**Background**

Owners of large, sloping gardens want the grass kept short without pushing a mower. We need a battery-powered robotic lawn mower that works alone inside a buried boundary wire and returns to a charging station that we already make. The maker is a plastics moulder with a hand assembly line.

**Goals**

- Look after lawns of up to 2,000 m², working day and night.
- Cut at least 250 mm wide, at 0.5 m/s or more.
- Set the height of cut without tools, over at least 30 to 50 mm, in five or more marked steps.
- Work up and down slopes of 30°.
- Run for 2.4 hours on a charge, at an average draw of 80 W.
- Meet obstacles at working speed without harm, and turn away from them.
- Stop its blades when it is lifted or when a clearly visible stop control is pressed, as EN 50636-2-107 asks.

**Constraints**

- 10,000 a year.
- Build cost of no more than 280 euros, without the station.
- No more than 700 mm long, 550 mm wide and 300 mm high, to fit its garage.
- No more than 17 kg, so that one person can carry it.
- Sealed to IP54. It stays outdoors in sun and rain all season.
- The station has two pins, 58 mm apart and 138 mm above the ground, and charges at 33.6 V and 1.3 A.
- Moulds may have side slides, but no unscrewing cores.
- Assembly is by hand, with screwdrivers and small presses. There is no welding.

# The design

## What the lawn asks for

I size the drives at the 17 kg limit. Up 30° the slope pulls with 17 × 9.81 × sin 30° = 83 N, and I allow 14 N for rolling in grass. On 240 mm wheels that is 97 N × 0.12 m / 2 = 5.8 N m a wheel. The finished mower is estimated at 14.5 kg, and I use that for balance.

## Keeping the nose down on a bank

1. **Two driven wheels behind, two castors in front, the cutter between.** Four driven wheels would hold better downhill, but two more gearmotors don't fit the cost aim. A cutter mirrored behind the axle would carry about 1.9 kg back by 180 mm and leave only 3 N on the castors at 30°. Ahead of the axle it fits: the blades reach 140 mm from their axis, the shield 149 mm, and the swinging castors stay about 15 mm clear of it.

2. **Weight in the nose.** The battery stands there, with three steel skid plates of 0.6 kg each under the tub, mostly ahead of it. The centre of mass is then an estimated 102 mm ahead of the axle and 124 mm high. Nose up at 30° its lever is 102 cos 30° − 124 sin 30° = 26.3 mm, so the castors, touching 258 mm ahead, keep 142 N × 26.3 / 258 = 14.5 N. Without the plates that load falls to about nothing. Stamped sheet also guards the tub, and costs less than a cast weight. The price comes downhill, where the drive wheels are light: nose first, with a friction of 0.8, they hold only to about 19°. On banks steeper than 12°, which an accelerometer on the main board feels, the control therefore keeps the nose uphill and backs the mower down. It starts and brakes at no more than 1 m/s², even for the stop bar, and a coil on the main board's rear edge finds the boundary wire behind.

3. **Drives.** A 40 W brushless motor at about 3,900 rpm through 84:1 gives 46 rpm, or 0.58 m/s. It is rated at 6.7 N m at the wheel against the 5.8 needed, with 15 N m at peak. The wheel must not hang on the gearbox's own bearings, so a moulded housing carries a 12 mm shaft in a 6001 ball bearing and an HK1212 needle bearing. With the whole mower on one wheel, 33.5 mm outside the needle bearing, that bearing takes 142 × 53.5 / 20 = 380 N and the ball bearing 238 N, both far below their static ratings of more than 2,000 N. The inner hexagon, 9.8 mm across, floats in the gearbox socket and passes torque only: 15 N m gives about 85 MPa of shear, which is easy for case-hardened steel, as its core yields in shear only above 300 MPa.

## Cutting wide and giving way to stones

4. **One rotor, driven directly.** Two small discs would need two motors. One disc with four swinging blades cuts 280 mm and fits between wheels whose inner faces are 396 mm apart. At 3,000 rpm a 5.6 g blade pulls outward with about 64 N, so it stands out by itself and folds back at a stone. A rigid bar would pass that blow to the motor shaft. A 70 W motor gives 0.22 N m. The shield's wall reaches 4 mm below the blades behind and at the sides, and is open in front for the grass.

5. **Height by turning a ring.** Raising the body on its wheels would need linked adjustments at all four, and a motor on links would need a bellows. Instead the motor stands in a round cup that slides through one lip seal. A hand knob turns a ring on the cup's six-start thread. With a lead of 48 mm, 225° covers the 30 mm of travel; a single start of the same 8 mm pitch would need 3.75 turns, and the dial could not show the height. The thread climbs at 11.6°, so it could run down by itself if friction in the thread and under the ring fell below about 0.1. A sprung ball therefore clicks into seven seats, 5 mm of height apart. A motorised setting loses on cost. The cup's thread is formed by side slides, and the ring's six short teeth never overlap in plan, so neither needs an unscrewing core.

## Feeling a tree from either end

6. **A floating shell.** A hinged front bumper feels nothing in reverse. The whole shell stands on four springs with ball studs and slides 5 mm fore and aft, while Hall sensors watch a magnet under its nose. At a bump the wheels stop pushing at once, as slowing them at 1 m/s² would take 0.17 m. Rubber buffers on four towers then end the slide and give up to 3.5 mm more in a blow. Washers on the towers keep the shell on when someone lifts the mower by it.

7. **Stopping.** A red bar on the deck presses a sealed, normally closed button under either end. The blades then brake at once, and the wheels within 0.6 s, at 1 m/s². Each castor stem drops 6 mm when the nose is lifted and takes its magnet away from a Hall switch. On rough ground one castor often hangs, so only both together stop the blades.

## Dry inside, and fed by the station

8. **One sealed tub.** The cover squeezes a 4 mm sponge cord to 2.5 mm. The wheel shafts and the motor cup have lip seals, the cutter motor has sealed bearings, and the gearboxes, spindle and terminals have O-rings. The castor stems have only grease between their bushes. The shell only sheds rain.

9. **Battery.** 33.6 V is eight lithium-ion cells in series at 4.2 V. Three cells of 3.0 Ah in parallel give 9.0 Ah, so 28.8 V × 9.0 Ah / 80 W = 3.24 h, enough until a quarter of the capacity is gone. Cheaper 2.2 Ah cells would give 2.38 h when new, and leave nothing for ageing. Charging takes 9.0 / 1.3 = 6.9 h.

10. **Leads.** Battery and charging leads run along the left wall and the sensor lead along the right, to a main board behind the gearmotors. The cutter's lead arches out of the cup's open top, with slack for its travel. All plugs are keyed.

## Making 10,000 a year

- **Injection moulded:** shell, hatch, tray, stop bar and panel housing in ASA, for sun; skirts and hub caps in PP; tub, guide and shield in PP-GF30; cover, lid and knob in ABS; cup and axle housings in PBT-GF30; wheels, disc and arm in PA6-GF30; ring and ball studs in acetal. All need draft and even walls.
- **Drive wheels:** moulded onto a sintered steel hub, then the TPE tread onto the wheel.
- **Bores that need accuracy:** bored in the axle housings, reamed in the tub for the castor bushes.
- **Stamped:** motor plates and skid plates from the same 4 mm galvanised sheet; castor forks; contacts; stainless blades, which are then hardened and ground.
- **Turned:** wheel shafts, then milled, hardened and ground; the aluminium blade hub. Castor stems are headed.
- **Rubber and foam:** keys and ball sockets moulded; gaskets, pads and buffers die cut.
- **Others:** overlay and window die cut from polycarbonate; springs coiled from stainless wire; circuit boards etched and soldered.
- **Bought:** motors, gearboxes, battery, tail coil, bearings, seals, display, buttons, magnets and screws.

## Putting it together, and getting back in

1. Press the castor bushes into the tub; fit skid plates and contacts.
2. Push in the gearmotors and axle housings from the sides.
3. Fit lip seal, guide, cup, motor and shield, then ring and arm.
4. Fit disc and castors from below, then the main board.
5. Build up the cover, plug in its leads while it hangs above the tub, and close it.
6. Add battery, lid, knob, springs, studs, buffers and wheels.
7. Snap on the finished shell, open the hatch and screw down four washers.

Blades change from below, with one screw each. The four washers release the shell, and six lid screws then free the battery.

## Check against the brief

The model doesn't yet have what the two misses below call for.

- **Lawn of 2,000 m²:** met on area. 0.58 m/s × 0.28 m is 585 m² an hour; 7.7 working hours a day pass over about 4,500 m². Evenness is to be tested.
- **Width and speed:** met, 280 mm and 0.58 m/s.
- **Height of cut:** met, 25 to 55 mm in seven steps.
- **Up 30°:** met on torque and balance. The treads need a friction of 0.65, and 0.74 to start at 1 m/s². The control allows no more, as the nose rises at 2 m/s². Grip on wet grass is to be tested.
- **Down 30°:** missed at a bank's upper edge. Backwards, a friction of 0.65 holds the mower as on the climb, and (71 + 14.5) N / 116 N = 0.74 stops it. Nose first, on the 12° that the control allows, (29.6 + 14.5) N / 63 N = 0.70 stops it. But from above it meets a steep bank nose first; how it notices the edge, and turns before the drive wheels follow the castors over, has to be worked out before release. Grip on wet grass is to be tested, and so is whether the tail's coil hears the wire so near the motor controllers.
- **Running time:** met by the sum, 3.24 h at 80 W from a new pack, and 3.24 × 0.75 = 2.43 h when a quarter of its capacity is gone.
- **Obstacles:** to be tested. Near the end of a hard blow the shell's wall leans on the cover's rim. The load there has to be worked out, and the rim drawn back if the wall can't bear it.
- **EN 50636-2-107:** missed at the tail and at the sides, the rest to be tested. A lift at one side drops only one castor, which doesn't stop the blades; how the control tells it from rough ground must be settled before release. A lift by the tail has no switch and relies on the gyroscope and motor currents. Before release the tail needs lift sensing of its own that stops the blades, whether it is raised by the shell or by the carrying grip. What it can feel has to be worked out: the shell rises only 1.5 mm on its towers, and the drive wheels have no travel. The shield's open front needs the probe test.
- **Size:** met, about 630 × 495 × 265 mm.
- **Mass:** met, estimated at 14.5 kg.
- **IP54, sun and rain:** to be tested.
- **Station:** met in place and voltage, with contacts behind windows at ±29 mm and 138 mm up; the charging circuit is to be tested.
- **Volume, moulds and assembly:** met, with moulded and stamped parts for 10,000 a year, no unscrewing cores and no welding.
- **Cost:** not costed. Two drives, one cutter motor, hand-set height and stamped ballast serve it, but the 3.0 Ah cells and the tail's coil add to it, and the tail's lift sensing will too. The sum must be held against the 280 euros before release.

design.py (build123d, millimetres) builds the pieces and their assembly, and ends with product, the parts list, where each made piece names the folder of its shop programs. Its other words: bodies: what moves as one, the first standing still; joins: how the copies of a body hold; joints: a tree, each at 0 in the pose drawn; stops: copies that meet at the end of a range; couples: gears, screws, belts and cables; followers: pushed along until they touch; rolls: how it runs on the floor; springs: their two ends; cables: drawn only; order: each copy with the way it comes from, and how far; show: about six seconds of the product at work; along: threaded on before the wire is fixed; limbs: a latch, tab or flap that bends as part of its piece; yearly: how many are made in a year; spec: the ratings, loads, sizes and flows of such a product; turn: leaves its place by turning; drives: what moves each axis; unit: two parts of one bought reducer or screw. Part 1 of 4:

FILE: design.py
import math
from functools import cache

from build123d import *

# Robotic lawn mower. The origin is on the ground under the drive axle; +x points to the tail, -y to the mower's left.

UP = (Align.CENTER, Align.CENTER, Align.MIN)
DOWN = (Align.CENTER, Align.CENTER, Align.MAX)
SIDES = (-1, 1)
LEAST_DRAFT = 0.7  # degrees, on ribs, bosses and bores
PILOT, PILOT_DRAFT = {2.2: 1.8, 3.5: 2.9, 4.2: 3.5}, 0.55  # mouths of the cored holes for thread-forming screws

# Drive wheel
WHEEL_R = 120
WHEEL_W = 45
WHEEL_FACE_Y = 243
WHEEL_TURN = 88
WHEEL_WALL = 3
RIM_R, RIM_WALL = 110, 3.6
TREAD_R = 115
LUGS, LUG_TOP, LUG_ROOT, OUTER_ROW_W = 24, 6, 11, 25
LUG_BEVEL = (2, 6)  # at the wheel's face: how far down, and how far in
SPOKES, SPOKE_W = 5, 32
POCKET_R, POCKET_DEPTH = (40, 106), (26, 5)  # at the hub, at the rim
CHANNEL_R, CHANNEL_W, CHANNEL_DEPTH = (38, 105), (22, 24), 3.5
SPOKE_ROOT, SPOKE_CREST, SPOKE_EDGE = -5, (70, 3), 1.5  # the spokes bow outward from the hub to the rim
DISH, CAP_GAP = 7, 1.2  # the cap lies so deep, in a seat with a gap all round
CAP_R, CAP_RISE = 31, 5
CAP_WELL_R, CAP_WELL_DEPTH = 28, 20
CAP_HOOK_R, CAP_HOOK_W, CAP_BARB = 24, 10, 0.5

# Shell: sections that fan out about a line across the wheels, from the nose (0 degrees) to the tail.
# Each row: angle, half width, then the radius at the crown, the valley, the fender, the shoulder and the flank.
FAN_Z, FAN_EYE = 112, 100
SHELL_ROWS = [
    (0, 239, 391, 368, 341, 314, 277),
    (6, 235, 379, 355, 332, 305, 256),
    (13, 233, 351, 329, 311, 284, 228),
    (22, 233, 298, 281, 267, 242, 192),
    (34, 233, 227, 215, 220, 200, 162),
    (50, 235, 177, 168, 179, 166, 144),
    (70, 237, 149, 142, 159, 152, 142),
    (90, 238, 141, 135, 154, 152, 143),
    (108, 237, 146, 140, 156, 153, 143),
    (125, 235, 159, 153, 162, 156, 144),
    (140, 233, 177, 170, 171, 162, 147),
    (153, 232, 195, 186, 181, 170, 149),
    (165, 232, 211, 201, 191, 177, 153),
    (174, 233, 221, 210, 197, 181, 156),
    (180, 235, 226, 215, 201, 184, 159),
]
ACROSS = (0, 0.24, 0.43, 0.5, 0.57, 0.7, 0.83, 0.93, 0.985, 1)  # where a row's radii stand, as shares of its half width
CREASE_STATION, CREASE_DEPTH = 3, 1.2  # the line along the valley, where the fenders spring from the deck
SHELL_WALL = 3.5
SHELL_TOP = 275  # above all of the shell
LEDGE_Z, LIP_Z, SKIRT_Z = 111, 80, 73
LEDGE = [(LEDGE_Z, 7), (113.5, 6.9), (116, 5), (121, -4.5)]  # height, and how far outside the dome's foot
LIP_OUT, LIP_IN = 4.2, 1.4
UNDER_LEDGE = [(LEDGE_Z, LIP_IN), (114, 1), (118, -6.5)]
SKIRT_WALL, SKIRT_EDGE = 3.3, 1.2
RIVET_Z, RIVET_D, RIVET_HEAD = 89, 6, 17
RIVET_STATIONS = {0: (1.6, 5.6, 8.25), 180: (1.6, 7.05)}  # along ACROSS, on the front and the rear skirt
ARCH_R, ARCH_TOP, ARCH_FOOT, ARCH_Y = 135, 251, 142, 178
SPRUE_AT, SPRUE_D, GATE_W, SPRUE_DRILL = (-45, 92), 6, 5, 10  # the shell is fed under the hatch's edge; a drill takes the sprue off and leaves a stub
HATCH_EDGE, FUNNEL_EDGE = 1.5, 4  # radii on both sides of the hatch's seam, and round the panel's recess
PORT_Y, PORT_Z, PORT_W, PORT_H = 29, 138, 46, 16  # the two charging windows in the nose

# Hatch, tray and stop bar
HATCH_FRONT, HATCH_REAR, HATCH_HALF, HATCH_BOW = -209, 42, 98, 175
HATCH_CORNERS, HATCH_GAP, HATCH_OPEN = (12, 16), 2, 95
HATCH_PIN_X, HATCH_PIN_Z, HATCH_PIN_D = -168, 233, 6
EAR_START, EAR_Z, EAR_Y, EAR_RISE = -60, 250, (60, 69, 85, 95), 8.5
COLLAR_WALL = 2.2
TRAY_Z, TRAY_T = 224, 3
TRAY_FRONT = -166
STAY_R, STAY_REACH, STAY_FRONT = 34, 39.5, 22.5  # quadrants whose toes catch under the tray when the hatch is open
STAY_T, STAY_PITCH, LUG_T = 2.1, 8, 2.6  # they stand in pairs, each thin enough to leave no sink in the gloss
TRAY_SCREWS = [(x, s * 106) for x in (-145, -75, -14, 30) for s in SIDES]
CATCH_X, CATCH_Y, CATCH_Z = -58, 59, 238
CATCH_GAP = 2.5  # between the magnets, so that about 6 N at an ear lifts the hatch
MAGNET_D, MAGNET_T = 10, 3
BAR_FRONT, BAR_REAR, BAR_HALF, BAR_BOW, BAR_TOP = 7, 40, 58, 8, 261
BAR_WALL, BAR_TRAVEL, BAR_CROWN, BAR_EDGE = 2.5, 4, 2, 3.5
BAR_X, BAR_STEM_Y, BAR_STEM_D, BAR_STEM_Z = 25, 18, 7, 232
BAR_ROCK = 1.2  # the guides are so much longer than wide, so that a bar pressed at one end rocks and doesn't jam
BAR_SPRING = dict(wire=0.9, outer=14, coils=6, free=33)
BUTTON_D, BUTTON_RISE, BUTTON_TRAVEL = 16, 5, 3  # 16 mm panel button
BUTTON_Y, BUTTON_PRESS = 42, 2.5  # a stop button under each end of the bar, and how far the bar presses it
MAIN_SWITCH_AT = (-28, -26)  # under the hatch
SEAL_T, SEAL_GAP = 1, 0.8  # flat rubber washers as bought, and as squeezed

# Control panel, in its own tilted frame
PANEL_AT, PANEL_TILT = (102.5, 0, 228), 16
PANEL_L, PANEL_W, PANEL_H, PANEL_R, PANEL_WALL, PANEL_DRAFT = 84, 138, 24, 7, 2.5, 3
FUNNEL_AT, FUNNEL_TILT, FUNNEL_L, FUNNEL_W, FUNNEL_R, FUNNEL_H, FUNNEL_FLARE = (102, 0, 222), 19, 103, 152, 8, 22, 8
FILM_T, LENS_T, FACE_T = 0.5, 1, 3
WINDOW_L, WINDOW_W, LENS_LAP = 40, 71, 2.5
KEYS, KEY_D, KEY_WEB = [(x, y) for y in (-55, 55) for x in (-16, 16)], 14, 0.6
LCD_L, LCD_W, LCD_T, DISPLAY_Z = 48, 80, 5.5, -9.3
DISPLAY_BOARD, DISPLAY_SCREWS = (55, 132), [(0, -55), (0, 55)]
PANEL_SCREWS = [(x, y) for x in (-32.5, 32.5) for y in (-42, 42)]
PANEL_PEGS, PANEL_PEG_D, PANEL_HOLE = [(-32.5, 0), (32.5, 15)], 3.7, 3.8  # they place it on the cover, one way round only
GASKET_T, GASKET_GAP = 3, 2  # closed-cell foam as cut, and as squeezed
PANEL_GASKET = (2, -2.2)  # its edges, outside the housing's face

# Shell suspension
POSTS = [(x, s * 125) for x in (-200, 105) for s in SIDES]
POST_SPRING = dict(wire=2.5, outer=16, coils=8, free=30.5)  # the shell's weight alone sets their length
POST_L, POST_SPIGOT_L = 30, 7
BALL_Z, BALL_D = 214, 10
SOCKET_D, SOCKET_Z, SOCKET_MOUTH = 15, 211, 9
FLOAT, FLOAT_TURN = 5, 1
# Four towers on the cover carry rubber buffers, which run in wells under the hatch tray and end the shell's slide and turn
TOWER_X, TOWER_Y, TOWER_D, TOWER_Z, TOWER_NECK_D, TOWER_PIN_D = (-94, 6), 80, 30, 207, 18, 10
TOWERS = [(x, s * TOWER_Y) for x in TOWER_X for s in SIDES]
BUFFER_D, BUFFER_BORE, BUFFER_T, BUFFER_GIVE = 32, TOWER_NECK_D - 0.5, 10, 3.5  # soft rubber; how far a blow at full speed may squeeze it
PIN_PLAY = 0.3  # the front pins guide the shell
SWAY = (TOWER_X[1] - TOWER_X[0]) * math.tan(math.radians(FLOAT_TURN))  # each rear buffer ends the turn one way, at its well's outer wall
WELLS = [(TOWER_X[0], TOWER_Y, PIN_PLAY, PIN_PLAY), (TOWER_X[1], TOWER_Y - SWAY, 2 * SWAY, SWAY + 1)]  # x, y, and the play beside buffer and pin
WELL_WALL, KEEPER_PLAY = 2.6, 1.5  # the tray floats so far clear of the towers' necks and washers, which is more than the posts' height scatters
NECK_Z, KEEPER_Z, KEEPER_D, KEEPER_T = TRAY_Z - TRAY_T - KEEPER_PLAY, TRAY_Z + KEEPER_PLAY, 30, 1.5
BUMP_MAGNET_X, BUMP_MAGNET_Z = -284, 176  # its boss stays clear of the battery lid in a blow

# Chassis
TUB_CORNERS = [(-322, 66, 45), (-286, 150, 45), (159, 150, 38)]  # x, half width, radius, at the rim
TUB_Z, TUB_RIM_Z, TUB_WALL, TUB_DRAFT, TUB_EDGE = 88, 166, 3.8, 1.5, 9
FLOOR_Z = TUB_Z + TUB_WALL
APRON_OUT, APRON_Z, APRON_DRAFT, APRON_WINDOWS = 18.5, 152, 1, (41, 52)  # the outer wall; half widths at the drives and the nose
APRON_TIES = [(x, 150) for x in (-240, -170, -105, -52, 52, 110)] + [(TUB_CORNERS[2][0], y) for y in (66, 100)]
GRIP_X, GRIP_W, GRIP_Z = 205, 116, 130  # the apron swells into a pocket for the hand that carries the mower
FLOOR_RIB_T, FLOOR_RIB_Z, CRADLE_Y = 2.8, 101, 56
HARNESS_X, HARNESS_Y, HARNESS_Z = (-185, -130, -75), 130, 108
DECK_Z, COVER_WALL, COVER_FOOT_Z = 172, 3.5, 157
UNDER_DECK = DECK_Z - COVER_WALL
CORD_D, CORD_GROOVE, CORD_PINCH, CORD_NIBS = 4, 5.2, 2.8, 24  # pairs of nibs keep the sponge cord in the cover
COVER_SCREWS = [(-331, 0), *[(x, s * y) for x, y in ((-313, 110), (-200, 159), (-80, 159), (80, 159), (168, 60)) for s in SIDES]]
HUMP_FRONT, HUMP_HALF, HUMP_Z, CONSOLE_X, CONSOLE_HALF, COVER_DRAFT = -153, 62, 206, (48, 141), 77, 3
PANEL_LEAD_AT, PANEL_LEAD_D = (0, 32), 26
ELECTRODES = [(146.5, -9), (146.5, 9)]
STUD_HOLE, STUD_SEAT_D, STUD_O_RING = 4.2, 7.4, (3.8, 1.2)  # each terminal screw has an O-ring in a countersink
VENT_AT, VENT_D = (60, -115), 12
BATTERY_X, CELL_D, CELL_ROWS, CELL_COLUMNS, BATTERY_H = -221, 19, 3, 8, 70
PAD, PAD_T = (53, 148, 5.5), 9  # soft foam: length, width and radius; thickness as cut
LID_GASKET = (7, 1)  # its edges, outside the bay
POCKET_L, BAY_L, BAY_W, LID_L, LID_W, LID_T = 61, 77, 156, 109, 174, 3.5  # the bay is longer than the pocket, for the battery's plug
BAY_X, LID_Z = BATTERY_X + (BAY_L - POCKET_L) / 2, DECK_Z + GASKET_GAP
BATTERY_Z = (FLOOR_Z + LID_Z - BATTERY_H) / 2
PACK_SOCKET = Location((33.15, -1.5 * CELL_D, 30), -90)  # on the battery's back
SLEEVE_R, STRAP_W, STRAP_T = CELL_D / 2 + 0.4, 20, 0.8
LID_SCREW_X = 50
LID_SCREWS = [(BAY_X + s * LID_SCREW_X, y) for s in SIDES for y in (-66, 0, 66)]
SKID_X, SKID_L, SKID_W, SKID_R, SKID_PLATES = -298, 120, 164, 20, 3
SKID_SCREWS = [(x, s * 54) for x in (-5, 36) for s in SIDES]
BOARD_T, BOARD_HOLE, DISPLAY_HOLE = 1.6, 3.8, 2.7
MAIN_BOARD_AT, MAIN_BOARD = (90, 0, 104), (116, 220)
MAIN_SCREWS = [(x, y) for x in (-52, 52) for y in (-104, 0, 104)]
TAIL_COIL_AT, TAIL_COIL_D, TAIL_COIL_H = (50, -60), 12, 14  # on the main board; it finds the boundary wire when the mower backs
SENSOR_BOARD_Z, SENSOR_BOARD, SENSOR_SCREWS = 161, (24, 240), [(0, -70), (0, 70), (0, 22)]
CONTACT_Z, CONTACT_T, CONTACT_W, CONTACT_R, CONTACT_BOLT_Y = 108, 0.5, 34, 2, 9
CONTACT_FOOT, CONTACT_TONGUE, CONTACT_FACE, CONTACT_FACE_ANGLE, CONTACT_HOLE = 8, 30, 33, 80, 4.3

# Sockets on the boards: kind, then x, y and turn on the board
PLUG_SERIES = {"VH": (3.96, 8.5, 11, 16.5), "XH": (2.5, 5.8, 7, 10), "PH": (2, 5, 6.6, 8.6)}  # pitch, width, height, and height with its plug
PLUGS = {kind: (int(kind[2]), *PLUG_SERIES[kind[:2]]) for kind in ("VH2", "VH5", "VH8", "XH2", "XH4", "XH8", "PH4")}
MAIN_SOCKETS = {"battery": ("VH5", -34, -102, 0), "charge": ("VH2", -15, -102, 0), "left": ("VH8", -50, -45, 90), "cutter": ("VH8", -50, 22, 90), "right": ("VH8", -50, 62, 90),
                "sensors": ("XH8", -22, 102, 0), "display": ("XH4", 16, 102, 0), "rain": ("XH2", 50, 14, 90), "left stop": ("XH2", 50, 28, 90), "right stop": ("XH2", 50, 42, 90), "switch": ("XH2", 50, 56, 90)}
SENSOR_SOCKET, DISPLAY_SOCKET = ("XH8", 6, -45, 90), ("PH4", *PANEL_LEAD_AT, 0)  # the second is surface-mounted, as the display lies on its board's other side

# Drive
PAD_Y = 159
PLATE_L, PLATE_W, PLATE_T, PLATE_R = 72, 56, 4, 7
PLATE_HOLE, GEARBOX_HOLE, COUNTERSINK_D = 4.8, 4.5, 9.2
DRIVE_SCREWS = [(x, y) for x in (-28, 28) for y in (-20, 20)]
DOWELS, DOWEL_D = [(-28, 8), (28, -8)], 5  # they centre the axle housing on the plate
GEARBOX_D, GEARBOX_L, GEARBOX_PILOT, GEARBOX_PCD, GEAR_RATIO = 42, 58, 25, 35, 84  # size 42 planetary flange, 4 x M4
WHEEL_MOTOR_L = 62
GEARBOX_CORD = 2.5
AXLE_L, AXLE_FLANGE_T, AXLE_LIP = 34, 4, 2.4
SHAFT_D, SHAFT_HEX, SHAFT_TAP, SHAFT_TAP_DEPTH, SHAFT_CHAMFER = 12, 10, 6, 14, 1
SHAFT_SEAT_D = SHAFT_D + 0.005  # k5, for the bearings
SHAFT_ENDS, HEX_LENGTHS = (-16, 57), (12, 20.5)
HEX_SIZES = (SHAFT_HEX - 0.2, SHAFT_HEX)  # the gearbox's end floats in its socket, and passes torque only
WHEEL_HUB_HEX, WHEEL_HUB_D, WHEEL_HUB_BORE, WHEEL_WASHER_T = 20, 16, SHAFT_HEX + 0.1, 3
BEARING_D, BEARING_W = 28, 8  # 6001-2RS
NEEDLE_D, NEEDLE_W, NEEDLE_Z = 18, 12, 18  # HK1212
BEARING_SEAT_D, NEEDLE_SEAT_D = BEARING_D - 0.05, NEEDLE_D - 0.06
LIP_SEAL_W = 3  # G12 x 18 x 3
CLIP_GROOVE_D, CLIP_GROOVE_W, CLIP_T = 11.5, 1.1, 1  # DIN 471 12 x 1

# Cutter and height setting
CUTTER_X, CUT_D, CUT_HEIGHT, HEIGHT_TRAVEL = -90, 280, 40, 30
BLADES, BLADE_W, BLADE_T, BLADE_ROOT_R, BLADE_HOLE_R, BLADE_BEVEL = 4, 18, 1, 92, 100, 20
PIVOT_D, PIVOT_L, PIVOT_HEAD, PIVOT_THREAD = 6, 5, (10, 2), (5, 8)  # low-head shoulder screw: the blade swings on its shoulder
PIVOT_NUT = (8, 4.7, 1.5)  # ISO 7040 M5: across flats, hexagon, collar
DISC_R, DISC_T = 114, 3.5
DISC_Z = CUT_HEIGHT + PIVOT_L - DISC_T
HUB_D, HUB_FLANGE_D, HUB_FLANGE_T, HUB_L, HUB_PCD = 14, 36, 6, 17, 26
HUB_CHAMFER, HUB_PLAY = 0.5, 0.04
CUTTER_SHAFT_D, CUTTER_SHAFT_FLAT, CUTTER_SHOULDER_D = 8, 7, 10
SHIELD_R, SHIELD_Z, SHIELD_T, SHIELD_RIM = 149, 16, 3.5, 2.5  # over the blades
GUARD_BELOW, RUNNER_L, RUNNER_RAMP = 4, 70, 30  # behind and beside the blades a wall reaches so far under them; the front is open to the grass
SHIELD_RIB_H = 12
MOTOR_O_RING = (48, 2)
CUTTER_MOTOR_D, CUTTER_MOTOR_L, CUTTER_PILOT, CUTTER_PCD = 57, 70, 25, 38  # size 57 round flange, 4 x M4
CUP_D, CUP_H, CUP_WALL, CUP_DRAFT = 70, 115.5, 3, 0.55
CUP_KEY_Z, CUP_KEY_L, CUP_KEY_W, CUP_KEY_R = 60, 10, 3, 39.4
CUP_Z = CUT_HEIGHT + SHIELD_Z + SHIELD_T
THREAD_STARTS, THREAD_PITCH, THREAD_FLANK = 6, 8, 30  # moulded trapezoidal thread, right hand
THREAD_R, THREAD_DEPTH, THREAD_PLAY = 37.1, 1.6, 0.25  # its pitch radius, and how far the flanks overlap
THREAD_FLAT, NUT_ARC = 32.6, 48  # the cup's thread stops short of its mould's parting; the ring has one short tooth to each start
LEAD = THREAD_STARTS * THREAD_PITCH
KNOB_TURN, LEVELS = 360 * HEIGHT_TRAVEL / LEAD, 7
GLAND_Z, GUIDE_SCREW_R, GUIDE_T = 101.5, 54, 3
CUP_SEAL_D, CUP_SEAL_W = 78, 5  # G70 x 78 x 5
RING_Z, RING_H, RING_R, RING_BORE_R, RING_EAR_R, RING_EAR_ANGLE = 146, 44, 41.5, 38.2, 46, 18
ARM_T, SPINDLE_D, SPINDLE_TIP_D, SPINDLE_FLATS = 3.5, 16, 12.6, (4, 4.8)
SLEEVE_Z, SPINDLE_STEP_Z, SPINDLE_TOP_Z, SPINDLE_CORD = 198, 208, 222, 2
KNOB_Z, KNOB_TOP, KNOB_R, DIAL_R, KNOB_WALL = 207, 235, 23, 30, 2.5
DETENT_R, DETENT_BALL, DETENT_HOLE, DETENT_L = 13.8, 6, 3.6, 22.5
DETENT_Z = KNOB_TOP - KNOB_WALL - math.sqrt(DETENT_BALL**2 - DETENT_HOLE**2) / 2
DETENT_SPRING = dict(wire=0.7, outer=5.8, coils=13, free=30)
DETENT_SEAT_Z = DETENT_Z - math.sqrt(DETENT_BALL**2 - (DETENT_SPRING["outer"] - 2 * DETENT_SPRING["wire"]) ** 2) / 2 - DETENT_L

# Castors
CASTOR_X, CASTOR_Y, CASTOR_TRAIL, CASTOR_DROP = -280, 115, 22, 6
CASTOR_R, CASTOR_W, CASTOR_WALL = 36, 28, 3
FORK_T, FORK_GAP, FORK_W, FORK_EYE_R, FORK_TOP = 3, 30, 30, 11, 84.5
STEM_D, STEM_COLLAR_D, STEM_ENDS, STEM_GROOVE_D, E_CLIP_T = 8, 14, (71, 154.5), 7, 0.9  # DIN 6799 7
STEM_PITCH, STEM_THREAD_Z = 1.25, FORK_TOP - 1.5
BUSH_D, BUSH_L, BUSH_FLANGE_D, BUSH_FLANGE_T, CASTOR_BOSS_TOP = 10, 10, 15, 1, 130
BUSH_SEAT_D = BUSH_D - 0.03
E_CLIP_Z = CASTOR_BOSS_TOP + BUSH_FLANGE_T + CASTOR_DROP
LIFT_MAGNET_D, LIFT_MAGNET_SUNK = 5, 1.5
SLEEVE_D, AXLE_HOLE = 12, 6.2  # M6 x 30 spacer

# Frames that several pieces share
PANEL = Location(PANEL_AT, (0, PANEL_TILT, 0))
SEAT = PANEL * Pos(0, 0, -PANEL_H)
FUNNEL = Location(FUNNEL_AT, (0, FUNNEL_TILT, 0))
DRIVES = [Location((0, s * (PAD_Y + PLATE_T), WHEEL_R), (-90 * s, 0, 0)) for s in SIDES]  # z points outward
CASTORS = [Pos(CASTOR_X, s * CASTOR_Y, 0) for s in SIDES]
NOSE_X = TUB_CORNERS[0][0] + (TUB_RIM_Z - CONTACT_Z) * math.tan(math.radians(TUB_DRAFT))
CONTACTS = [Location((NOSE_X, s * PORT_Y, CONTACT_Z), (0, -90 - TUB_DRAFT, 0)) for s in SIDES]  # z points forward, x up
CONTACT_BOLTS = [contact * Pos(0, s * CONTACT_BOLT_Y) for contact in CONTACTS for s in SIDES]


def lean(height, angle=LEAST_DRAFT):
    """How far a drafted wall moves over its height."""
    return height * math.tan(math.radians(angle))


def polar(r, angle):
    return r * math.cos(math.radians(angle)), r * math.sin(math.radians(angle))


def circle_of(diameter, count, start=0):
    return [polar(diameter / 2, start + 360 * k / count) for k in range(count)]


def profile(*points):
    """A closed half section, as (radius, height), to revolve about z."""
    return Face(Wire.make_polygon([(r, 0, z) for r, z in points]))


def peg(x, y, z0, z1, d, draft=LEAST_DRAFT):
    """A round boss or hole of diameter d at z0, which narrows toward z1 (widens, with a negative draft)."""
    plane, h = Plane((x, y, z0), z_dir=(0, 0, z1 - z0)), abs(z1 - z0)
    return Solid.make_cone(d / 2, d / 2 - lean(h, draft), h, plane) if draft else Solid.make_cylinder(d / 2, h, plane)


def pilot(x, y, z0, z1, screw):
    return peg(x, y, z0, z1, PILOT[screw], PILOT_DRAFT)


def rib(a, b, root, tip, t, draft=LEAST_DRAFT):
    """A drafted rib from a to b, t thick at the height root."""
    way = (Vector(b) - Vector(a)).normalized()
    side, slim = Vector(-way.Y, way.X), lean(abs(tip - root), draft)
    ends = lambda z, less: Wire.make_polygon([Vector(p) + way * e * less + side * s * (t / 2 - less) + Vector(0, 0, z) for p, e, s in ((a, 1, 1), (a, 1, -1), (b, -1, -1), (b, -1, 1))])
    return Solid.make_loft([ends(root, 0), ends(tip, slim)], True)


def gusset(start, *levels):
    """A web along +x from start, through levels of (height, thickness, where it ends)."""
    return Solid.make_loft([Wire.make_polygon([(x, s * t / 2, z) for x, s in ((start, -1), (end, -1), (end, 1), (start, 1))]) for z, t, end in levels], True)


def between(*faces):
    """The drafted body through outlines that lie one above the other."""
    return Solid.make_loft([f.outer_wire() for f in faces], True)


def oblong(length, width, radius, z=0, grow=0, x=0):
    with BuildSketch() as sketch:
        RectangleRounded(length + 2 * grow, width + 2 * grow, radius + grow)
    return Pos(x, 0, z) * sketch.face()


def flatted(d, z, *flats):
    """A round with a flat so far from its centre toward +x, and perhaps a second toward -x."""
    with BuildSketch() as sketch:
        Circle(d / 2)
        with Locations(*[(s * (flat + d / 2), 0) for s, flat in zip((1, -1), flats)]):
            Rectangle(d, d, mode=Mode.SUBTRACT)
    return Pos(0, 0, z) * sketch.face()


# ---------------------------------------------------------------- Shell, skirts, hatch and stop bar


def blend(rows, u):
    """The fair curve (a cubic B-spline) that the rows steer, at place u along them."""
    rows = [[2 * a - b for a, b in zip(rows[0], rows[1])], *rows, [2 * a - b for a, b in zip(rows[-1], rows[-2])]]
    i = min(max(int(u), 0), len(rows) - 4)
    t = u - i
    shares = ((1 - t) ** 3, 3 * t**3 - 6 * t * t + 4, -3 * t**3 + 3 * t * t + 3 * t + 1, t**3)
    return [sum(s * row[k] for s, row in zip(shares, rows[i:])) / 6 for k in range(len(rows[0]))]


def dome_point(u, v):
    """The shell's outside at row u and station v (0 on the crown, negative to the left)."""
    angle, half, crown, valley, fender, shoulder, flank = blend(SHELL_ROWS, u)
    fall = valley - crown
    radii = (crown, crown + 0.2 * fall, crown + 0.72 * fall, valley, valley + 0.35 * (fender - valley), fender, shoulder, flank, (flank + FAN_EYE) / 2, FAN_EYE)
    right = [(half * share, r) for share, r in zip(ACROSS, radii)]
    y, r = blend([(-y, r) for y, r in right[:0:-1]] + right, v + len(ACROSS) - 1)
    crease = CREASE_DEPTH * math.sin(math.radians(angle)) * max(1 - abs(abs(v) - CREASE_STATION), 0) ** 2
    x, z = polar(r - crease, angle)
    return Vector(-x, y, FAN_Z + z)


def under_dome(u, v, depth):
    """The point that lies depth under the dome, in the plane of the same row."""
    along, across = dome_point(u + 0.01, v) - dome_point(u - 0.01, v), dome_point(u, v + 0.01) - dome_point(u, v - 0.01)
    point, normal = dome_point(u, v), along.cross(across).normalized()
    way = Vector(point.Z - FAN_Z, 0, -point.X).cross(across).normalized()
    return point - way * (depth / way.dot(normal))


STATIONS = [k / 2 for k in range(2 - 2 * len(ACROSS), 2 * len(ACROSS) - 1)]


def fair(points):
    return Edge.make_spline(points, parameters=list(range(len(points))))


@cache
def dome(depth):
    """The solid dome, lofted through its rows, depth under the outside. Outside, deck and fenders meet in a crease."""
    creases = [] if depth else [STATIONS.index(s * CREASE_STATION) for s in SIDES]
    breaks, sections = [0, *creases, len(STATIONS) - 1], []
    for k in range(2 * len(SHELL_ROWS) - 1):
        points = [under_dome(k / 2, v, depth) for v in STATIONS]
        sections.append(Wire([*[fair(points[a:b + 1]) for a, b in zip(breaks, breaks[1:])], Edge.make_line(points[-1], points[0])]))
    return Solid.make_loft(sections)


def foot_point(end, v, out):
    """A place on the dome's foot, at the nose (end 0) or the tail (180), moved outward."""
    u = 0 if end == 0 else len(SHELL_ROWS) - 1
    across = (dome_point(u, v + 0.01) - dome_point(u, v - 0.01)).normalized()
    return dome_point(u, v) + Vector(-across.Y, across.X) * (out if end == 0 else -out) - Vector(0, 0, FAN_Z)


def band(levels):
    """A body on the dome's foot, through levels of (height, how far outside)."""
    outlines = []
    for z, out in levels:
        nose, tail = ([foot_point(end, v, out) + Vector(0, 0, z) for v in stations] for end, stations in ((0, STATIONS), (180, STATIONS[::-1])))
        outlines.append(Wire([fair(nose), Edge.make_line(nose[-1], tail[0]), fair(tail), Edge.make_line(tail[-1], nose[0])]))
    return Solid.make_loft(outlines, True)


@cache
def arches():
    """Both wheel arches, and the eye that the rows fan about."""
    with BuildPart() as cut:
        with BuildSketch(Plane.XZ.offset(ARCH_Y)):
            with BuildLine():
                x, z = polar(ARCH_R, 6)
                ThreePointArc((x, WHEEL_R + z), (0, ARCH_TOP), (-x, WHEEL_R + z))
                foot = x + (ARCH_FOOT - x) * (WHEEL_R + z) / (WHEEL_R + z - SKIRT_Z)
                Polyline((-x, WHEEL_R + z), (-foot, 0), (foot, 0), (x, WHEEL_R + z))
            make_face()
        extrude(amount=ARCH_Y)
        mirror(about=Plane.XZ)
        with BuildSketch(Plane.XZ):
            with Locations((0, FAN_Z)):
                Circle(FAN_EYE + 12)
        extrude(amount=ARCH_Y + 5, both=True)
    return cut.part


def hatch_outline(z, grow=0):
    """The opening for the hatch, at height z."""
    half, bow = HATCH_HALF + grow, HATCH_BOW + grow
    corner = HATCH_FRONT + HATCH_BOW - math.sqrt(bow**2 - half**2)
    with BuildSketch() as sketch:
        with BuildLine():
            ThreePointArc((corner, half), (HATCH_FRONT - grow, 0), (corner, -half))
            Polyline((corner, -half), (HATCH_REAR + grow, -half), (HATCH_REAR + grow, half), (corner, half))
        make_face()
        fillet(sketch.vertices().group_by(Axis.X)[0], HATCH_CORNERS[0] + grow)
        fillet(sketch.vertices().group_by(Axis.X)[-1], HATCH_CORNERS[1] + grow)
    return Pos(0, 0, z) * sketch.face()


def funnel(grow, low):
    """The opening round the control panel, which flares upward."""
    return FUNNEL * between(oblong(FUNNEL_L, FUNNEL_W, FUNNEL_R, low, grow + FUNNEL_FLARE * low / FUNNEL_H), oblong(FUNNEL_L, FUNNEL_W, FUNNEL_R, FUNNEL_H, grow + FUNNEL_FLARE))


def shell_openings():
    return [between(hatch_outline(TRAY_Z - 1, -lean(25)), hatch_outline(SHELL_TOP, lean(SHELL_TOP - TRAY_Z - 24))), funnel(0, -1)]


def charging_ports():
    """Drawn out forward, by a slide."""
    nose = -SHELL_ROWS[0][2]
    return [Location((nose + 30, s * PORT_Y, PORT_Z), (0, -90, 0)) * between(oblong(PORT_H, PORT_W, 5), oblong(PORT_H, PORT_W, 5, 80, lean(80, 2))) for s in SIDES]


def hanging_boss(x, y, z, d):
    return peg(x, y, z, SHELL_TOP, d, -LEAST_DRAFT)


def magnet_pocket(x, y, face, far, sunk=0):
    """A seat for a magnet in the end of a cored boss."""
    floor = face + math.copysign(MAGNET_T + sunk, far - face)
    return [peg(x, y, floor, face, MAGNET_D + 0.1, -PILOT_DRAFT if sunk else 0), peg(x, y, floor, far, MAGNET_D - 1)]


@cache
def shell_fittings():
    """What hangs under the shell."""
    rise = lean(SHELL_TOP - TRAY_Z)
    with BuildPart() as inside:
        add(between(hatch_outline(TRAY_Z, COLLAR_WALL), hatch_outline(SHELL_TOP, COLLAR_WALL + rise)))
        for s in SIDES:  # blocks that take the hatch's pins from below
            add(rib((HATCH_PIN_X, s * (HATCH_HALF - 1)), (HATCH_PIN_X, s * (HATCH_HALF + 9)), SHELL_TOP, TRAY_Z, HATCH_PIN_D + 6))
        for s in SIDES:
            with BuildSketch(Plane.XZ.offset(-s * (HATCH_HALF + 2))):
                with Locations((HATCH_PIN_X, HATCH_PIN_Z)):
                    Circle(HATCH_PIN_D / 2 + 0.15)
                    Trapezoid(HATCH_PIN_D + 0.6, 12, 90 - LEAST_DRAFT, align=(Align.CENTER, Align.MAX))
            extrude(amount=4.5, both=True, mode=Mode.SUBTRACT)
        add(funnel(COLLAR_WALL + 0.3, 0))
        for x, y in TRAY_SCREWS:  # gusseted, as a blow on the shell passes through them
            add([hanging_boss(x, y, TRAY_Z, 7.4), rib((x - 11, y), (x + 11, y), SHELL_TOP, TRAY_Z + 1, 2.8), rib((x, math.copysign(HATCH_HALF - 6, y)), (x, y), SHELL_TOP, TRAY_Z + 1, 2.8)])
        add([pilot(x, y, TRAY_Z, SHELL_TOP, 3.5) for x, y in TRAY_SCREWS], mode=Mode.SUBTRACT)
        add([hanging_boss(x, y, SOCKET_Z, SOCKET_D + 4.4) for x, y in POSTS])
        add([peg(x, y, SOCKET_Z, SHELL_TOP, SOCKET_D) for x, y in POSTS], mode=Mode.SUBTRACT)
        add(hanging_boss(BUMP_MAGNET_X, 0, BUMP_MAGNET_Z, MAGNET_D + 3))
        add(magnet_pocket(BUMP_MAGNET_X, 0, BUMP_MAGNET_Z, SHELL_TOP), mode=Mode.SUBTRACT)
    return inside.part


def rivet_places(end):
    """On the outside of a skirt, z pointing outward."""
    out = LIP_OUT + SKIRT_WALL + lean(LEDGE_Z - RIVET_Z)
    places = []
    for v in [s * station for station in RIVET_STATIONS[end] for s in SIDES]:
        point = foot_point(end, v, out)
        places.append(Location(Plane(point + Vector(0, 0, RIVET_Z), z_dir=foot_point(end, v, out + 1) - point + Vector(0, 0, lean(1)))))
    return places


def rivet_holes(*ends):
    return [place * peg(0, 0, 1, -9, RIVET_D + 0.2, 0) for end in ends for place in rivet_places(end)]


def brink(faces):
    """The edge of the opening that has just been cut in the deck."""
    deck = max(faces, key=lambda face: face.area)
    return max(deck.inner_wires(), key=lambda wire: wire.center().X).edges()


def gate():
    with BuildPart() as tab:
        with BuildSketch(Plane.XY.offset(TRAY_Z)):
            with Locations(SPRUE_AT):
                Circle(SPRUE_D / 2 + 0.5)
                Rectangle(GATE_W, HATCH_HALF + 1 - SPRUE_AT[1], align=(Align.CENTER, Align.MIN))
        extrude(amount=SHELL_WALL, taper=2)
    return tab.part


@cache
def shell_moulding():
    slim = lean(LEDGE_Z - LIP_Z)
    with BuildPart() as room:
        add(dome(SHELL_WALL))
        add(shell_fittings(), mode=Mode.SUBTRACT)
        add(band([(LIP_Z - 1, LIP_IN + slim), *UNDER_LEDGE]))
    with BuildPart() as shell:
        add(dome(0))
        for opening, radius in zip(shell_openings(), (HATCH_EDGE, FUNNEL_EDGE)):
            add(opening, mode=Mode.SUBTRACT)
            fillet(brink(shell.faces(Select.LAST)), radius)
        add(band(LEDGE))
        add(band([(LIP_Z, LIP_OUT - slim), (LEDGE_Z, LIP_OUT)]))
        add(room.part, mode=Mode.SUBTRACT)
        add(arches(), mode=Mode.SUBTRACT)
        add(charging_ports(), mode=Mode.SUBTRACT)
        add(gate())
    return shell.part


def make_shell():
    with BuildPart() as shell:
        add(shell_moulding())
        add(rivet_holes(0, 180), mode=Mode.SUBTRACT)
        add(peg(*SPRUE_AT, TRAY_Z, SHELL_TOP, SPRUE_DRILL, 0), mode=Mode.SUBTRACT)
    return shell.part


def skirt_moulding(end):
    outside = lambda z: LIP_OUT + SKIRT_WALL + lean(LEDGE_Z - z)
    inside = lambda z: LIP_OUT + 0.03 - lean(LEDGE_Z - z)
    top = LEDGE_Z - 0.1
    with BuildPart() as skirt:
        add(band([(SKIRT_Z, outside(SKIRT_Z)), (top - SKIRT_EDGE, outside(top - SKIRT_EDGE)), (top, outside(top) - SKIRT_EDGE)]))
        add(band([(z, inside(z)) for z in (SKIRT_Z - 1, FAN_Z)]), mode=Mode.SUBTRACT)
        add(arches(), mode=Mode.SUBTRACT)
        split(bisect_by=Plane.YZ, keep=Keep.BOTTOM if end == 0 else Keep.TOP)
    return skirt.part


def make_front_skirt():
    with BuildPart() as skirt:
        add(skirt_moulding(0))
        add(rivet_holes(0), mode=Mode.SUBTRACT)
    return skirt.part


def make_rear_skirt():
    with BuildPart() as skirt:
        add(skirt_moulding(180))
        add(rivet_holes(180), mode=Mode.SUBTRACT)
    return skirt.part


def hatch_ears(depth):
    """The two raised finger lifts beside the stop bar, depth under their outside."""
    a, b, c, d = EAR_Y

    def section(s, x, top):
        corners = ((a - 4 + depth / 2, top - 12), (b + depth / 2, top), (c - depth / 2, top - 1), (d + 1 - depth / 2, top - 13))
        outline = Face(Wire.make_polygon([(x, s * y, z - depth) for y, z in corners]))
        return outline.fillet_2d(9 - depth, outline.vertices().sort_by(Axis.Z)[2:]).outer_wire()

    return [Solid.make_loft([section(s, EAR_START, EAR_Z), section(s, HATCH_REAR + 4, EAR_Z + EAR_RISE)], True) for s in SIDES]


def bar_outline(z, grow=0):
    half = BAR_HALF + grow
    with BuildSketch() as sketch:
        with BuildLine():
            ThreePointArc((BAR_FRONT + BAR_BOW - grow, half), (BAR_FRONT - grow, 0), (BAR_FRONT + BAR_BOW - grow, -half))
            Polyline((BAR_FRONT + BAR_BOW - grow, -half), (BAR_REAR + grow, -half), (BAR_REAR + grow, half), (BAR_FRONT + BAR_BOW - grow, half))
        make_face()
        fillet(sketch.vertices(), 5 + grow)
    return Pos(0, 0, z) * sketch.face()


def hatch_stay():
    """About the hatch's pin, as it hangs when the hatch is shut. Its tail runs out at the magnet's boss."""
    under, top, tail = TRAY_Z - TRAY_T - HATCH_PIN_Z, 18, CATCH_X - HATCH_PIN_X - MAGNET_D / 2 + 0.8
    heel, toe = (Vector(x, under).rotate(Axis.Z, -HATCH_OPEN) for x in (math.sqrt(STAY_R**2 - under**2), STAY_REACH))
    root = polar(STAY_R, -10)
    with BuildPart() as stay:
        with BuildSketch(Plane.XZ):
            with BuildLine():
                Polyline(root, (tail - lean(top), CATCH_Z + 1 - HATCH_PIN_Z), (tail, top), (-STAY_FRONT, top), (lean(top - toe.Y) - STAY_FRONT, toe.Y), toe, heel)
                ThreePointArc(heel, (0, -STAY_R), root)
            make_face()
        extrude(amount=STAY_T, both=True)
        add(rib((-STAY_REACH, 0), (tail + 2, 0), top, -STAY_REACH - 1, STAY_T + 2 * lean(7, PILOT_DRAFT), PILOT_DRAFT), mode=Mode.INTERSECT)
    return stay.part


@cache
def hatch_fittings():
    """Magnet bosses and hinge lugs."""
    with BuildPart() as inside:
        for s in SIDES:
            add(hanging_boss(CATCH_X, s * CATCH_Y, CATCH_Z, MAGNET_D + 4))
            add(magnet_pocket(CATCH_X, s * CATCH_Y, CATCH_Z, SHELL_TOP), mode=Mode.SUBTRACT)
            lug_y = s * (HATCH_HALF - HATCH_GAP)  # its outer half lies beyond the hatch's edge
            add(rib((HATCH_PIN_X - 8, lug_y), (HATCH_PIN_X + 8, lug_y), SHELL_TOP, HATCH_PIN_Z - HATCH_PIN_D / 2 - 0.5, 2 * (LUG_T + lean(SHELL_TOP - HATCH_PIN_Z))))
    return inside.part


def hatch_blank(less=0):
    return between(hatch_outline(TRAY_Z, lean(20, 1) - HATCH_GAP - less), hatch_outline(SHELL_TOP, -lean(SHELL_TOP - TRAY_Z - 20, 1) - HATCH_GAP - less))


def make_hatch():
    edge = HATCH_HALF - HATCH_GAP
    with BuildPart() as room:
        add(dome(SHELL_WALL))
        add(hatch_ears(SHELL_WALL))
        add(hatch_fittings(), mode=Mode.SUBTRACT)
    with BuildPart() as hatch:
        add(dome(0))
        add(hatch_blank(), mode=Mode.INTERSECT)
        fillet(hatch.faces().sort_by(Axis.Z)[-1].edges(), HATCH_EDGE)
        add([ear & hatch_blank(0.05) for ear in hatch_ears(0)])
        add(room.part, mode=Mode.SUBTRACT)
        notch = [Pos(x, 0, 0) * between(bar_outline(TRAY_Z, 0.6), bar_outline(SHELL_TOP, 1.6)) for x in (0, 12)]
        add(notch, mode=Mode.SUBTRACT)
        add([(Pos(HATCH_PIN_X, s * CATCH_Y + t * STAY_PITCH / 2, HATCH_PIN_Z) * hatch_stay()) & dome(SHELL_WALL / 2) for s in SIDES for t in SIDES])
        with Locations(*[Location((HATCH_PIN_X, s * (edge - 1), HATCH_PIN_Z), (-90 * s, 0, 0)) for s in SIDES]):
            Cylinder(HATCH_PIN_D / 2, HATCH_GAP + 7, align=UP)
    return hatch.part


def slot(x, y, z, d, play):
    """The room in which a round of diameter d floats."""
    return Pos(x, y) * oblong(d + 2 * FLOAT, d + 2 * play, d / 2 - 0.01, z)


def make_hatch_tray():
    under, pin_y, bore, beam = TRAY_Z - TRAY_T, HATCH_HALF + 3.5, BAR_STEM_D + 0.25, HATCH_PIN_X + STAY_REACH + 2.8
    edge, brim = TRAY_SCREWS[1][1] + 6, TOWER_Z + 2
    with BuildPart() as tray:
        with BuildSketch(Plane.XY.offset(under)) as plate:
            with Locations((HATCH_PIN_X - 8, 0)):
                Rectangle(HATCH_REAR + COLLAR_WALL - HATCH_PIN_X + 8, 2 * edge, align=(Align.MIN, Align.CENTER))
            fillet(plate.vertices(), 4)
            with Locations((TRAY_FRONT, 0)):  # the hatch's nose swings down here, and rain runs off
                RectangleRounded(30, 2 * HATCH_HALF - 1, 1, align=(Align.MAX, Align.CENTER), mode=Mode.SUBTRACT)
            with Locations((CUTTER_X, 0)):
                Circle(DIAL_R + FLOAT + 4, mode=Mode.SUBTRACT)
            with Locations((beam + 1.8, 0)):
                Rectangle(20, 2 * DIAL_R, align=(Align.MAX, Align.CENTER))
            with Locations(*[(HATCH_PIN_X + STAY_R + 1, s * CATCH_Y) for s in SIDES]):
                Rectangle(2 * STAY_R, STAY_PITCH + STAY_T + 2, align=(Align.MAX, Align.CENTER), mode=Mode.SUBTRACT)
            with Locations(*[(BAR_X, s * BUTTON_Y) for s in SIDES]):
                Circle(10.5, mode=Mode.SUBTRACT)
            with Locations(MAIN_SWITCH_AT):
                Circle(12, mode=Mode.SUBTRACT)
            with Locations(*TRAY_SCREWS):
                Circle(2, mode=Mode.SUBTRACT)
        extrude(amount=TRAY_T)
        for s in SIDES:
            add(rib((HATCH_PIN_X, s * (pin_y - 2.6)), (HATCH_PIN_X, s * (pin_y + 2.6)), TRAY_Z, HATCH_PIN_Z - HATCH_PIN_D / 2 - 0.1, 4))  # keeps the hatch's pin
            add(peg(CATCH_X, s * CATCH_Y, TRAY_Z, CATCH_Z, MAGNET_D + 5))
            add(magnet_pocket(CATCH_X, s * CATCH_Y, CATCH_Z, TRAY_Z, CATCH_GAP), mode=Mode.SUBTRACT)
            y, seat = s * BAR_STEM_Y, BAR_STEM_Z + TRAY_T  # the stop bar's spring seat and guide
            add([peg(BAR_X, y, TRAY_Z, seat, 17.5), peg(BAR_X, y, seat, seat + 11, BAR_STEM_D + 4.8)])
            guide = [oblong(bore, bore + BAR_ROCK, bore / 2 - 0.01, z, lean(z - BAR_STEM_Z, PILOT_DRAFT)) for z in (BAR_STEM_Z, seat + 11)]
            add([peg(BAR_X, y, under, BAR_STEM_Z, 12.5), Pos(BAR_X, y) * between(*guide)], mode=Mode.SUBTRACT)
            add(rib((HATCH_PIN_X - 7, s * (edge - 1.4)), (HATCH_REAR - 2, s * (edge - 1.4)), under, under - 9, 2.4))
            add([rib((TRAY_FRONT + 6, s * CATCH_Y + y), (beam + 8, s * CATCH_Y + y), TRAY_Z, TRAY_Z + 8, 2.4) for y in (-STAY_PITCH, STAY_PITCH)])
            add(rib((TRAY_FRONT + 12, s * 42), (BAR_FRONT - 4, s * 42), TRAY_Z, TRAY_Z + 6, 2))
        add([rib((x, 2 - edge), (x, edge - 2), under, under - 9, 2.8) for x in (beam, BAR_FRONT - 1)])  # the first takes the stays' toes
        # Wells for the buffers. The towers' washers bear on their roofs, beside the screws, when the mower is lifted by its shell
        for x, out, play, pin_play in WELLS:
            for y in (-out, out):
                add(drafted(slot(x, y, under, BUFFER_D + 2 * WELL_WALL, play), brim - under, LEAST_DRAFT))
                add(rib((x + 8, y), (x + 8, math.copysign(edge - 2, y)), under, under - 9, 2.4))
                add(drafted(slot(x, y, brim, BUFFER_D + 2 * lean(BUFFER_T), play), under - brim, LEAST_DRAFT), mode=Mode.SUBTRACT)
                extrude(Pos(x, math.copysign(TOWER_Y, y)) * oblong(TOWER_PIN_D + 2 * (FLOAT + BUFFER_GIVE) + 1, TOWER_PIN_D + 2 * pin_play, TOWER_PIN_D / 2, under), TRAY_T, mode=Mode.SUBTRACT)
    return tray.part


BAR_FOOT_Z = TRAY_Z + BAR_TRAVEL


def make_stop_bar():
    roof, tip = BAR_TOP - BAR_WALL, HUMP_Z + SEAL_GAP + BUTTON_RISE + BAR_TRAVEL - BUTTON_PRESS
    with BuildPart() as bar:
        extrude(bar_outline(BAR_FOOT_Z), BAR_TOP + BAR_CROWN - BAR_FOOT_Z, dir=(0, 0, 1), taper=1.5)
        with BuildSketch(Plane.YZ):
            with BuildLine():
                end, shoulder = BAR_HALF + 1, BAR_TOP - BAR_CROWN / 2
                ThreePointArc((-end, shoulder), (0, shoulder + BAR_CROWN), (end, shoulder))
                Polyline((end, shoulder), (end, TRAY_Z), (-end, TRAY_Z), (-end, shoulder))
            make_face()
        extrude(amount=BAR_REAR + 1, mode=Mode.INTERSECT)
        fillet(bar.faces().sort_by(Axis.Z)[-1].edges(), BAR_EDGE)
        extrude(bar_outline(BAR_FOOT_Z, -BAR_WALL), roof - BAR_FOOT_Z, dir=(0, 0, 1), taper=1.5, mode=Mode.SUBTRACT)
        for s in SIDES:  # guide stems
            add(peg(BAR_X, s * BAR_STEM_Y, BAR_STEM_Z, roof, BAR_STEM_D - 0.1, -PILOT_DRAFT))
            add(pilot(BAR_X, s * BAR_STEM_Y, BAR_STEM_Z, roof + 0.4, 3.5), mode=Mode.SUBTRACT)
            add([rib((BAR_X - x, s * BUTTON_Y - y), (BAR_X + x, s * BUTTON_Y + y), roof, tip, 2.6) for x, y in ((7.5, 0), (0, 7.5))])  # presses a button
    return bar.part


# ---------------------------------------------------------------- Drive wheel: z = 0 is its outer face


OVER_WHEEL = SPOKE_CREST[1] + 1


def spoke_face(depth):
    """All that lies outside the bowed face of the spokes, lowered by depth."""
    hub, rim = (CAP_R - 2, SPOKE_ROOT - 1 - depth), (RIM_R, -depth)
    with BuildSketch(Plane.XZ) as section:
        with BuildLine():
            ThreePointArc(hub, (SPOKE_CREST[0], SPOKE_CREST[1] - depth), rim)
            Polyline(rim, (RIM_R, OVER_WHEEL + 1), (hub[0], OVER_WHEEL + 1), hub)
        make_face()
    return section.sketch.face()


def pocket(wall):
    """One of the sloping pockets between the spokes, grown by wall."""
    slope = (POCKET_DEPTH[0] - POCKET_DEPTH[1]) / (POCKET_R[1] - POCKET_R[0])
    floor = lambda r: (r, slope * (r - POCKET_R[0]) - POCKET_DEPTH[0] - wall)
    with BuildPart() as cut:
        with BuildSketch(Plane.XY.offset(OVER_WHEEL)) as sketch:
            Circle(POCKET_R[1] + 1.1 * wall)
            Circle(POCKET_R[0] - 1.5 - wall, mode=Mode.SUBTRACT)
            for s in SIDES:
                with Locations(Rot(0, 0, s * 180 / SPOKES) * Pos(0, -s * (SPOKE_W / 2 - 0.5 - wall))):
                    Rectangle(300, 150, align=(Align.CENTER, Align.MIN if s > 0 else Align.MAX), mode=Mode.SUBTRACT)
            fillet(sketch.vertices(), 5 + wall * 0.7)
        extrude(amount=-POCKET_DEPTH[0] - OVER_WHEEL - wall - 2, taper=6)
        add(Solid.revolve(profile((30, OVER_WHEEL + 1), floor(30), floor(RIM_R + 5), (RIM_R + 5, OVER_WHEEL + 1)), 90, Axis.Z).rotate(Axis.Z, -45), mode=Mode.INTERSECT)
        fillet(max(cut.faces().filter_by(GeomType.CONE), key=lambda face: face.area).edges(), SPOKE_EDGE + wall / 2)
    return cut.part.rotate(Axis.Z, 180 / SPOKES)


def channel(wall):
    """The groove along a spoke, grown by wall."""
    ends = [(CHANNEL_R[0] - 1 - wall, CHANNEL_W[0] / 2 + 0.5 + 2 * wall), (CHANNEL_R[1] + wall, CHANNEL_W[1] / 2 + 2 * wall)]
    with BuildPart() as cut:
        with BuildSketch(Plane.XY.offset(OVER_WHEEL)) as sketch:
            Polygon(*[(x, -y) for x, y in ends], *ends[::-1], align=None)
            fillet(sketch.vertices(), 3.5 + wall / 2)
        extrude(amount=SPOKE_ROOT - CHANNEL_DEPTH - OVER_WHEEL - wall - 1, taper=8)
        add(Solid.revolve(spoke_face(CHANNEL_DEPTH + 0.8 * wall), 90, Axis.Z).rotate(Axis.Z, -45), mode=Mode.INTERSECT)
        if not wall:
            fillet(cut.faces().sort_by(SortBy.AREA)[-2].edges(), SPOKE_EDGE)
    return cut.part


def recesses(wall):
    return [cut(wall).rotate(Axis.Z, 360 * k / SPOKES) for cut in (pocket, channel) for k in range(SPOKES)]


RIM_BACK_R = RIM_R + lean(WHEEL_W)
WELL_FLOOR = -CAP_WELL_DEPTH - WHEEL_WALL


HUB_END = WELL_FLOOR - HEX_LENGTHS[1]  # on the shaft's shoulder


def hexagon(across, z):
    with BuildSketch() as sketch:
        RegularPolygon(across / 2, 6, major_radius=False)
    return Pos(0, 0, z) * sketch.face()


def wheel_hub_outline():
    with BuildSketch() as outline:
        RegularPolygon(WHEEL_HUB_HEX / 2, 6, major_radius=False)
        fillet(outline.vertices(), 2)
    return outline.face()

def wheel_hub_blank():
    """A hexagon that takes the torque into the plastic, between two short collars."""
    r, out, top, step = WHEEL_HUB_D / 2, WHEEL_HUB_HEX, -CAP_WELL_DEPTH, WHEEL_WALL
    with BuildPart() as hub:
        revolve(profile((0, top), (r - lean(step, 8), top), (r, top - step), (out, top - step), (out, HUB_END + step), (r, HUB_END + step), (r - lean(step, 8), HUB_END), (0, HUB_END)))
        extrude(Pos(0, 0, HUB_END) * wheel_hub_outline(), top - HUB_END, mode=Mode.INTERSECT)
    return hub.part


def make_wheel_hub():
    """Moulded into the wheel. The wheel screw clamps it to the shaft's shoulder, steel on steel."""
    with BuildPart() as hub:
        add(wheel_hub_blank())
        extrude(hexagon(WHEEL_HUB_BORE, HUB_END), -CAP_WELL_DEPTH - HUB_END, mode=Mode.SUBTRACT)
    return hub.part


@cache
def wheel_moulding():
    w, hub_end = WHEEL_WALL, HUB_END + 0.5
    with BuildPart() as room:  # the back follows the face
        revolve(profile((0, -WHEEL_W), (0, WELL_FLOOR), (CAP_WELL_R + w - 0.5, WELL_FLOOR), (CAP_WELL_R + w, -DISH - w), (POCKET_R[0] + w, -DISH - w), (POCKET_R[0] + 2 * w, 0),
                        (RIM_R - RIM_WALL, 0), (RIM_BACK_R - RIM_WALL, -WHEEL_W)))
        revolve(spoke_face(w), mode=Mode.SUBTRACT)
        add(recesses(w), mode=Mode.SUBTRACT)
        add([peg(CHANNEL_R[0] - w, s * (CHANNEL_W[0] / 2 + 1.5), -DISH - 2 * w, -DISH - 0.5, 4.5, 3).rotate(Axis.Z, 360 * k / SPOKES) for s in SIDES for k in range(SPOKES)])
        add(drafted(hexagon(WHEEL_HUB_HEX + 2 * w + 0.5, WELL_FLOOR), hub_end - WELL_FLOOR, LEAST_DRAFT), mode=Mode.SUBTRACT)
        with PolarLocations(0, SPOKES):
            add(rib((8, 0), (RIM_R - 1, 0), 0, hub_end + 4, 3), mode=Mode.SUBTRACT)
    with BuildPart() as wheel:
        revolve(profile((0, -WHEEL_W), (0, -CAP_WELL_DEPTH), (CAP_WELL_R - 0.5, -CAP_WELL_DEPTH), (CAP_WELL_R, -DISH), (CAP_R + CAP_GAP, -DISH), (CAP_R + CAP_GAP + 1, OVER_WHEEL),
                        (RIM_R - lean(OVER_WHEEL), OVER_WHEEL), (RIM_BACK_R, -WHEEL_W)))
        revolve(spoke_face(0), mode=Mode.SUBTRACT)
        add(recesses(0), mode=Mode.SUBTRACT)
        spokes = max(wheel.faces(), key=lambda face: len(face.wires()))
        fillet([edge for edge in spokes.edges() if math.hypot(edge.center().X, edge.center().Y) < RIM_R - 1], SPOKE_EDGE)
        add(room.part, mode=Mode.SUBTRACT)
        with BuildSketch(Plane.XY.offset(WELL_FLOOR)):  # slots for the cap's hooks
            with PolarLocations(CAP_HOOK_R - 1.4, SPOKES, 180 / SPOKES):
                Rectangle(3, CAP_HOOK_W + 0.6)
        extrude(amount=w, mode=Mode.SUBTRACT)
    return wheel.part


def make_wheel():
    with BuildPart() as wheel:
        add(wheel_moulding())
        add(wheel_hub_blank(), mode=Mode.SUBTRACT)
    return wheel.part


def lug_section(z, lower):
    less = lean(abs(z + OUTER_ROW_W))
    root, top = TREAD_R - 1.5, WHEEL_R - 0.04 - less - lower
    return Wire.make_polygon([(r, s * (w / 2 - less), z) for r, w, s in ((root, LUG_ROOT, -1), (top, LUG_TOP, -1), (top, LUG_TOP, 1), (root, LUG_ROOT, 1))])


def make_tread():
    inner_w = WHEEL_W - OUTER_ROW_W
    with BuildPart() as tread:
        revolve(profile((RIM_R, 0), (TREAD_R - lean(OUTER_ROW_W), 0), (TREAD_R, -OUTER_ROW_W), (TREAD_R - lean(inner_w), -WHEEL_W), (RIM_BACK_R, -WHEEL_W)))
        for start, ends in ((0, [(-LUG_BEVEL[1], 0), (0, LUG_BEVEL[0])]), (180 / LUGS, [(-WHEEL_W, 0)])):
            with PolarLocations(0, LUGS, start):
                add(Solid.make_loft([lug_section(*end) for end in ((-OUTER_ROW_W, 0), *ends)], True))
    return tread.part


CAP_CATCH = WELL_FLOOR + DISH - 0.1


def cap_hook():
    """Its barb's back slopes at 45 degrees, so that the cap can be prised off."""
    r, tip = CAP_HOOK_R, CAP_CATCH - 3.5
    with BuildPart() as hook:
        with BuildSketch(Plane.XZ):
            Polygon((r + CAP_BARB + 0.1, 2.6), (r - 1.8, 2.6), (r - 1.4, tip), (r - 0.4, tip), (r + CAP_BARB, CAP_CATCH - 0.9), (r + CAP_BARB, CAP_CATCH + 0.1 - CAP_BARB), (r - 0.05, CAP_CATCH + 0.15), (r, CAP_CATCH + 3.5), (r + CAP_BARB + 0.05, 0), align=None)
        extrude(amount=CAP_HOOK_W, both=True)
        add(rib((r - 4, 0), (r + 4, 0), 2.6, tip, CAP_HOOK_W + 0.4), mode=Mode.INTERSECT)
    return hook.part


def cap_notch():
    """For a screwdriver's blade."""
    return rib((CAP_R - 4, 0), (CAP_R + 1, 0), 0, 1, 8, 10).rotate(Axis.Z, 360 / SPOKES)


def make_hub_cap():
    """z = 0 is its rim, which lies on the wheel."""
    wall = 2.6
    with BuildPart() as cap:
        with BuildSketch(Plane.XZ):
            with BuildLine():
                TangentArc((0, CAP_RISE), (CAP_R - 1.2, 3), tangent=(1, 0))
                Polyline((CAP_R - 1.2, 3), (CAP_R, 2), (CAP_R, 0), (CAP_R - wall, 0), (CAP_R - wall - 0.5, 0.7))
                TangentArc((0, CAP_RISE - wall), (CAP_R - wall - 0.5, 0.7), tangent=(1, 0))
                Line((0, CAP_RISE), (0, CAP_RISE - wall))
            make_face()
        revolve(axis=Axis.Z)
        add(cap_notch(), mode=Mode.SUBTRACT)
        with PolarLocations(0, SPOKES, 180 / SPOKES):
            add(cap_hook())
    return cap.part


# ---------------------------------------------------------------- Control panel: z = 0 is its face


def make_panel_housing():
    foot = GASKET_GAP - PANEL_H
    outline = lambda z, grow: oblong(PANEL_L, PANEL_W, PANEL_R, z, grow + lean(-z, PANEL_DRAFT))
    with BuildPart() as housing:
        extrude(outline(foot, 0), -foot, taper=PANEL_DRAFT)
        fillet(housing.edges().group_by(Axis.Z)[-1], 1.4)
        extrude(outline(foot, -PANEL_WALL), -foot - FACE_T, taper=PANEL_DRAFT, mode=Mode.SUBTRACT)
        extrude(outline(0, -1.8), -FILM_T, mode=Mode.SUBTRACT)
        extrude(oblong(WINDOW_L, WINDOW_W, 1, 0, LENS_LAP + 0.2), -FILM_T - LENS_T, mode=Mode.SUBTRACT)
        with BuildSketch():
            RectangleRounded(WINDOW_L, WINDOW_W, 1)
            with Locations(*KEYS):
                Circle(KEY_D / 2 + 0.3)
        extrude(amount=-FACE_T, mode=Mode.SUBTRACT)
        add([peg(x, y, -PANEL_H - COVER_WALL + 0.5, -FACE_T, PANEL_PEG_D - 0.05, -PILOT_DRAFT) for x, y in PANEL_PEGS])
        for places, end, screw, boss in ((PANEL_SCREWS, -PANEL_H, 3.5, 7), (DISPLAY_SCREWS, DISPLAY_Z, 2.2, 5.4)):
            add([peg(x, y, end, -FACE_T, boss, -LEAST_DRAFT) for x, y in places])
            add([pilot(x, y, end, 0.6 - FACE_T, screw) for x, y in places], mode=Mode.SUBTRACT)
    return housing.part


def make_overlay():
    with BuildPart() as overlay:
        with BuildSketch():
            RectangleRounded(PANEL_L - 4, PANEL_W - 4, PANEL_R - 2)
            RectangleRounded(WINDOW_L, WINDOW_W, 1, mode=Mode.SUBTRACT)
            with Locations(*KEYS):
                Circle(KEY_D / 2 + 0.3, mode=Mode.SUBTRACT)
        extrude(amount=FILM_T)
    return overlay.part


def make_window():
    with BuildPart() as window:
        extrude(oblong(WINDOW_L, WINDOW_W, 1, 0, LENS_LAP), LENS_T)
    return window.part
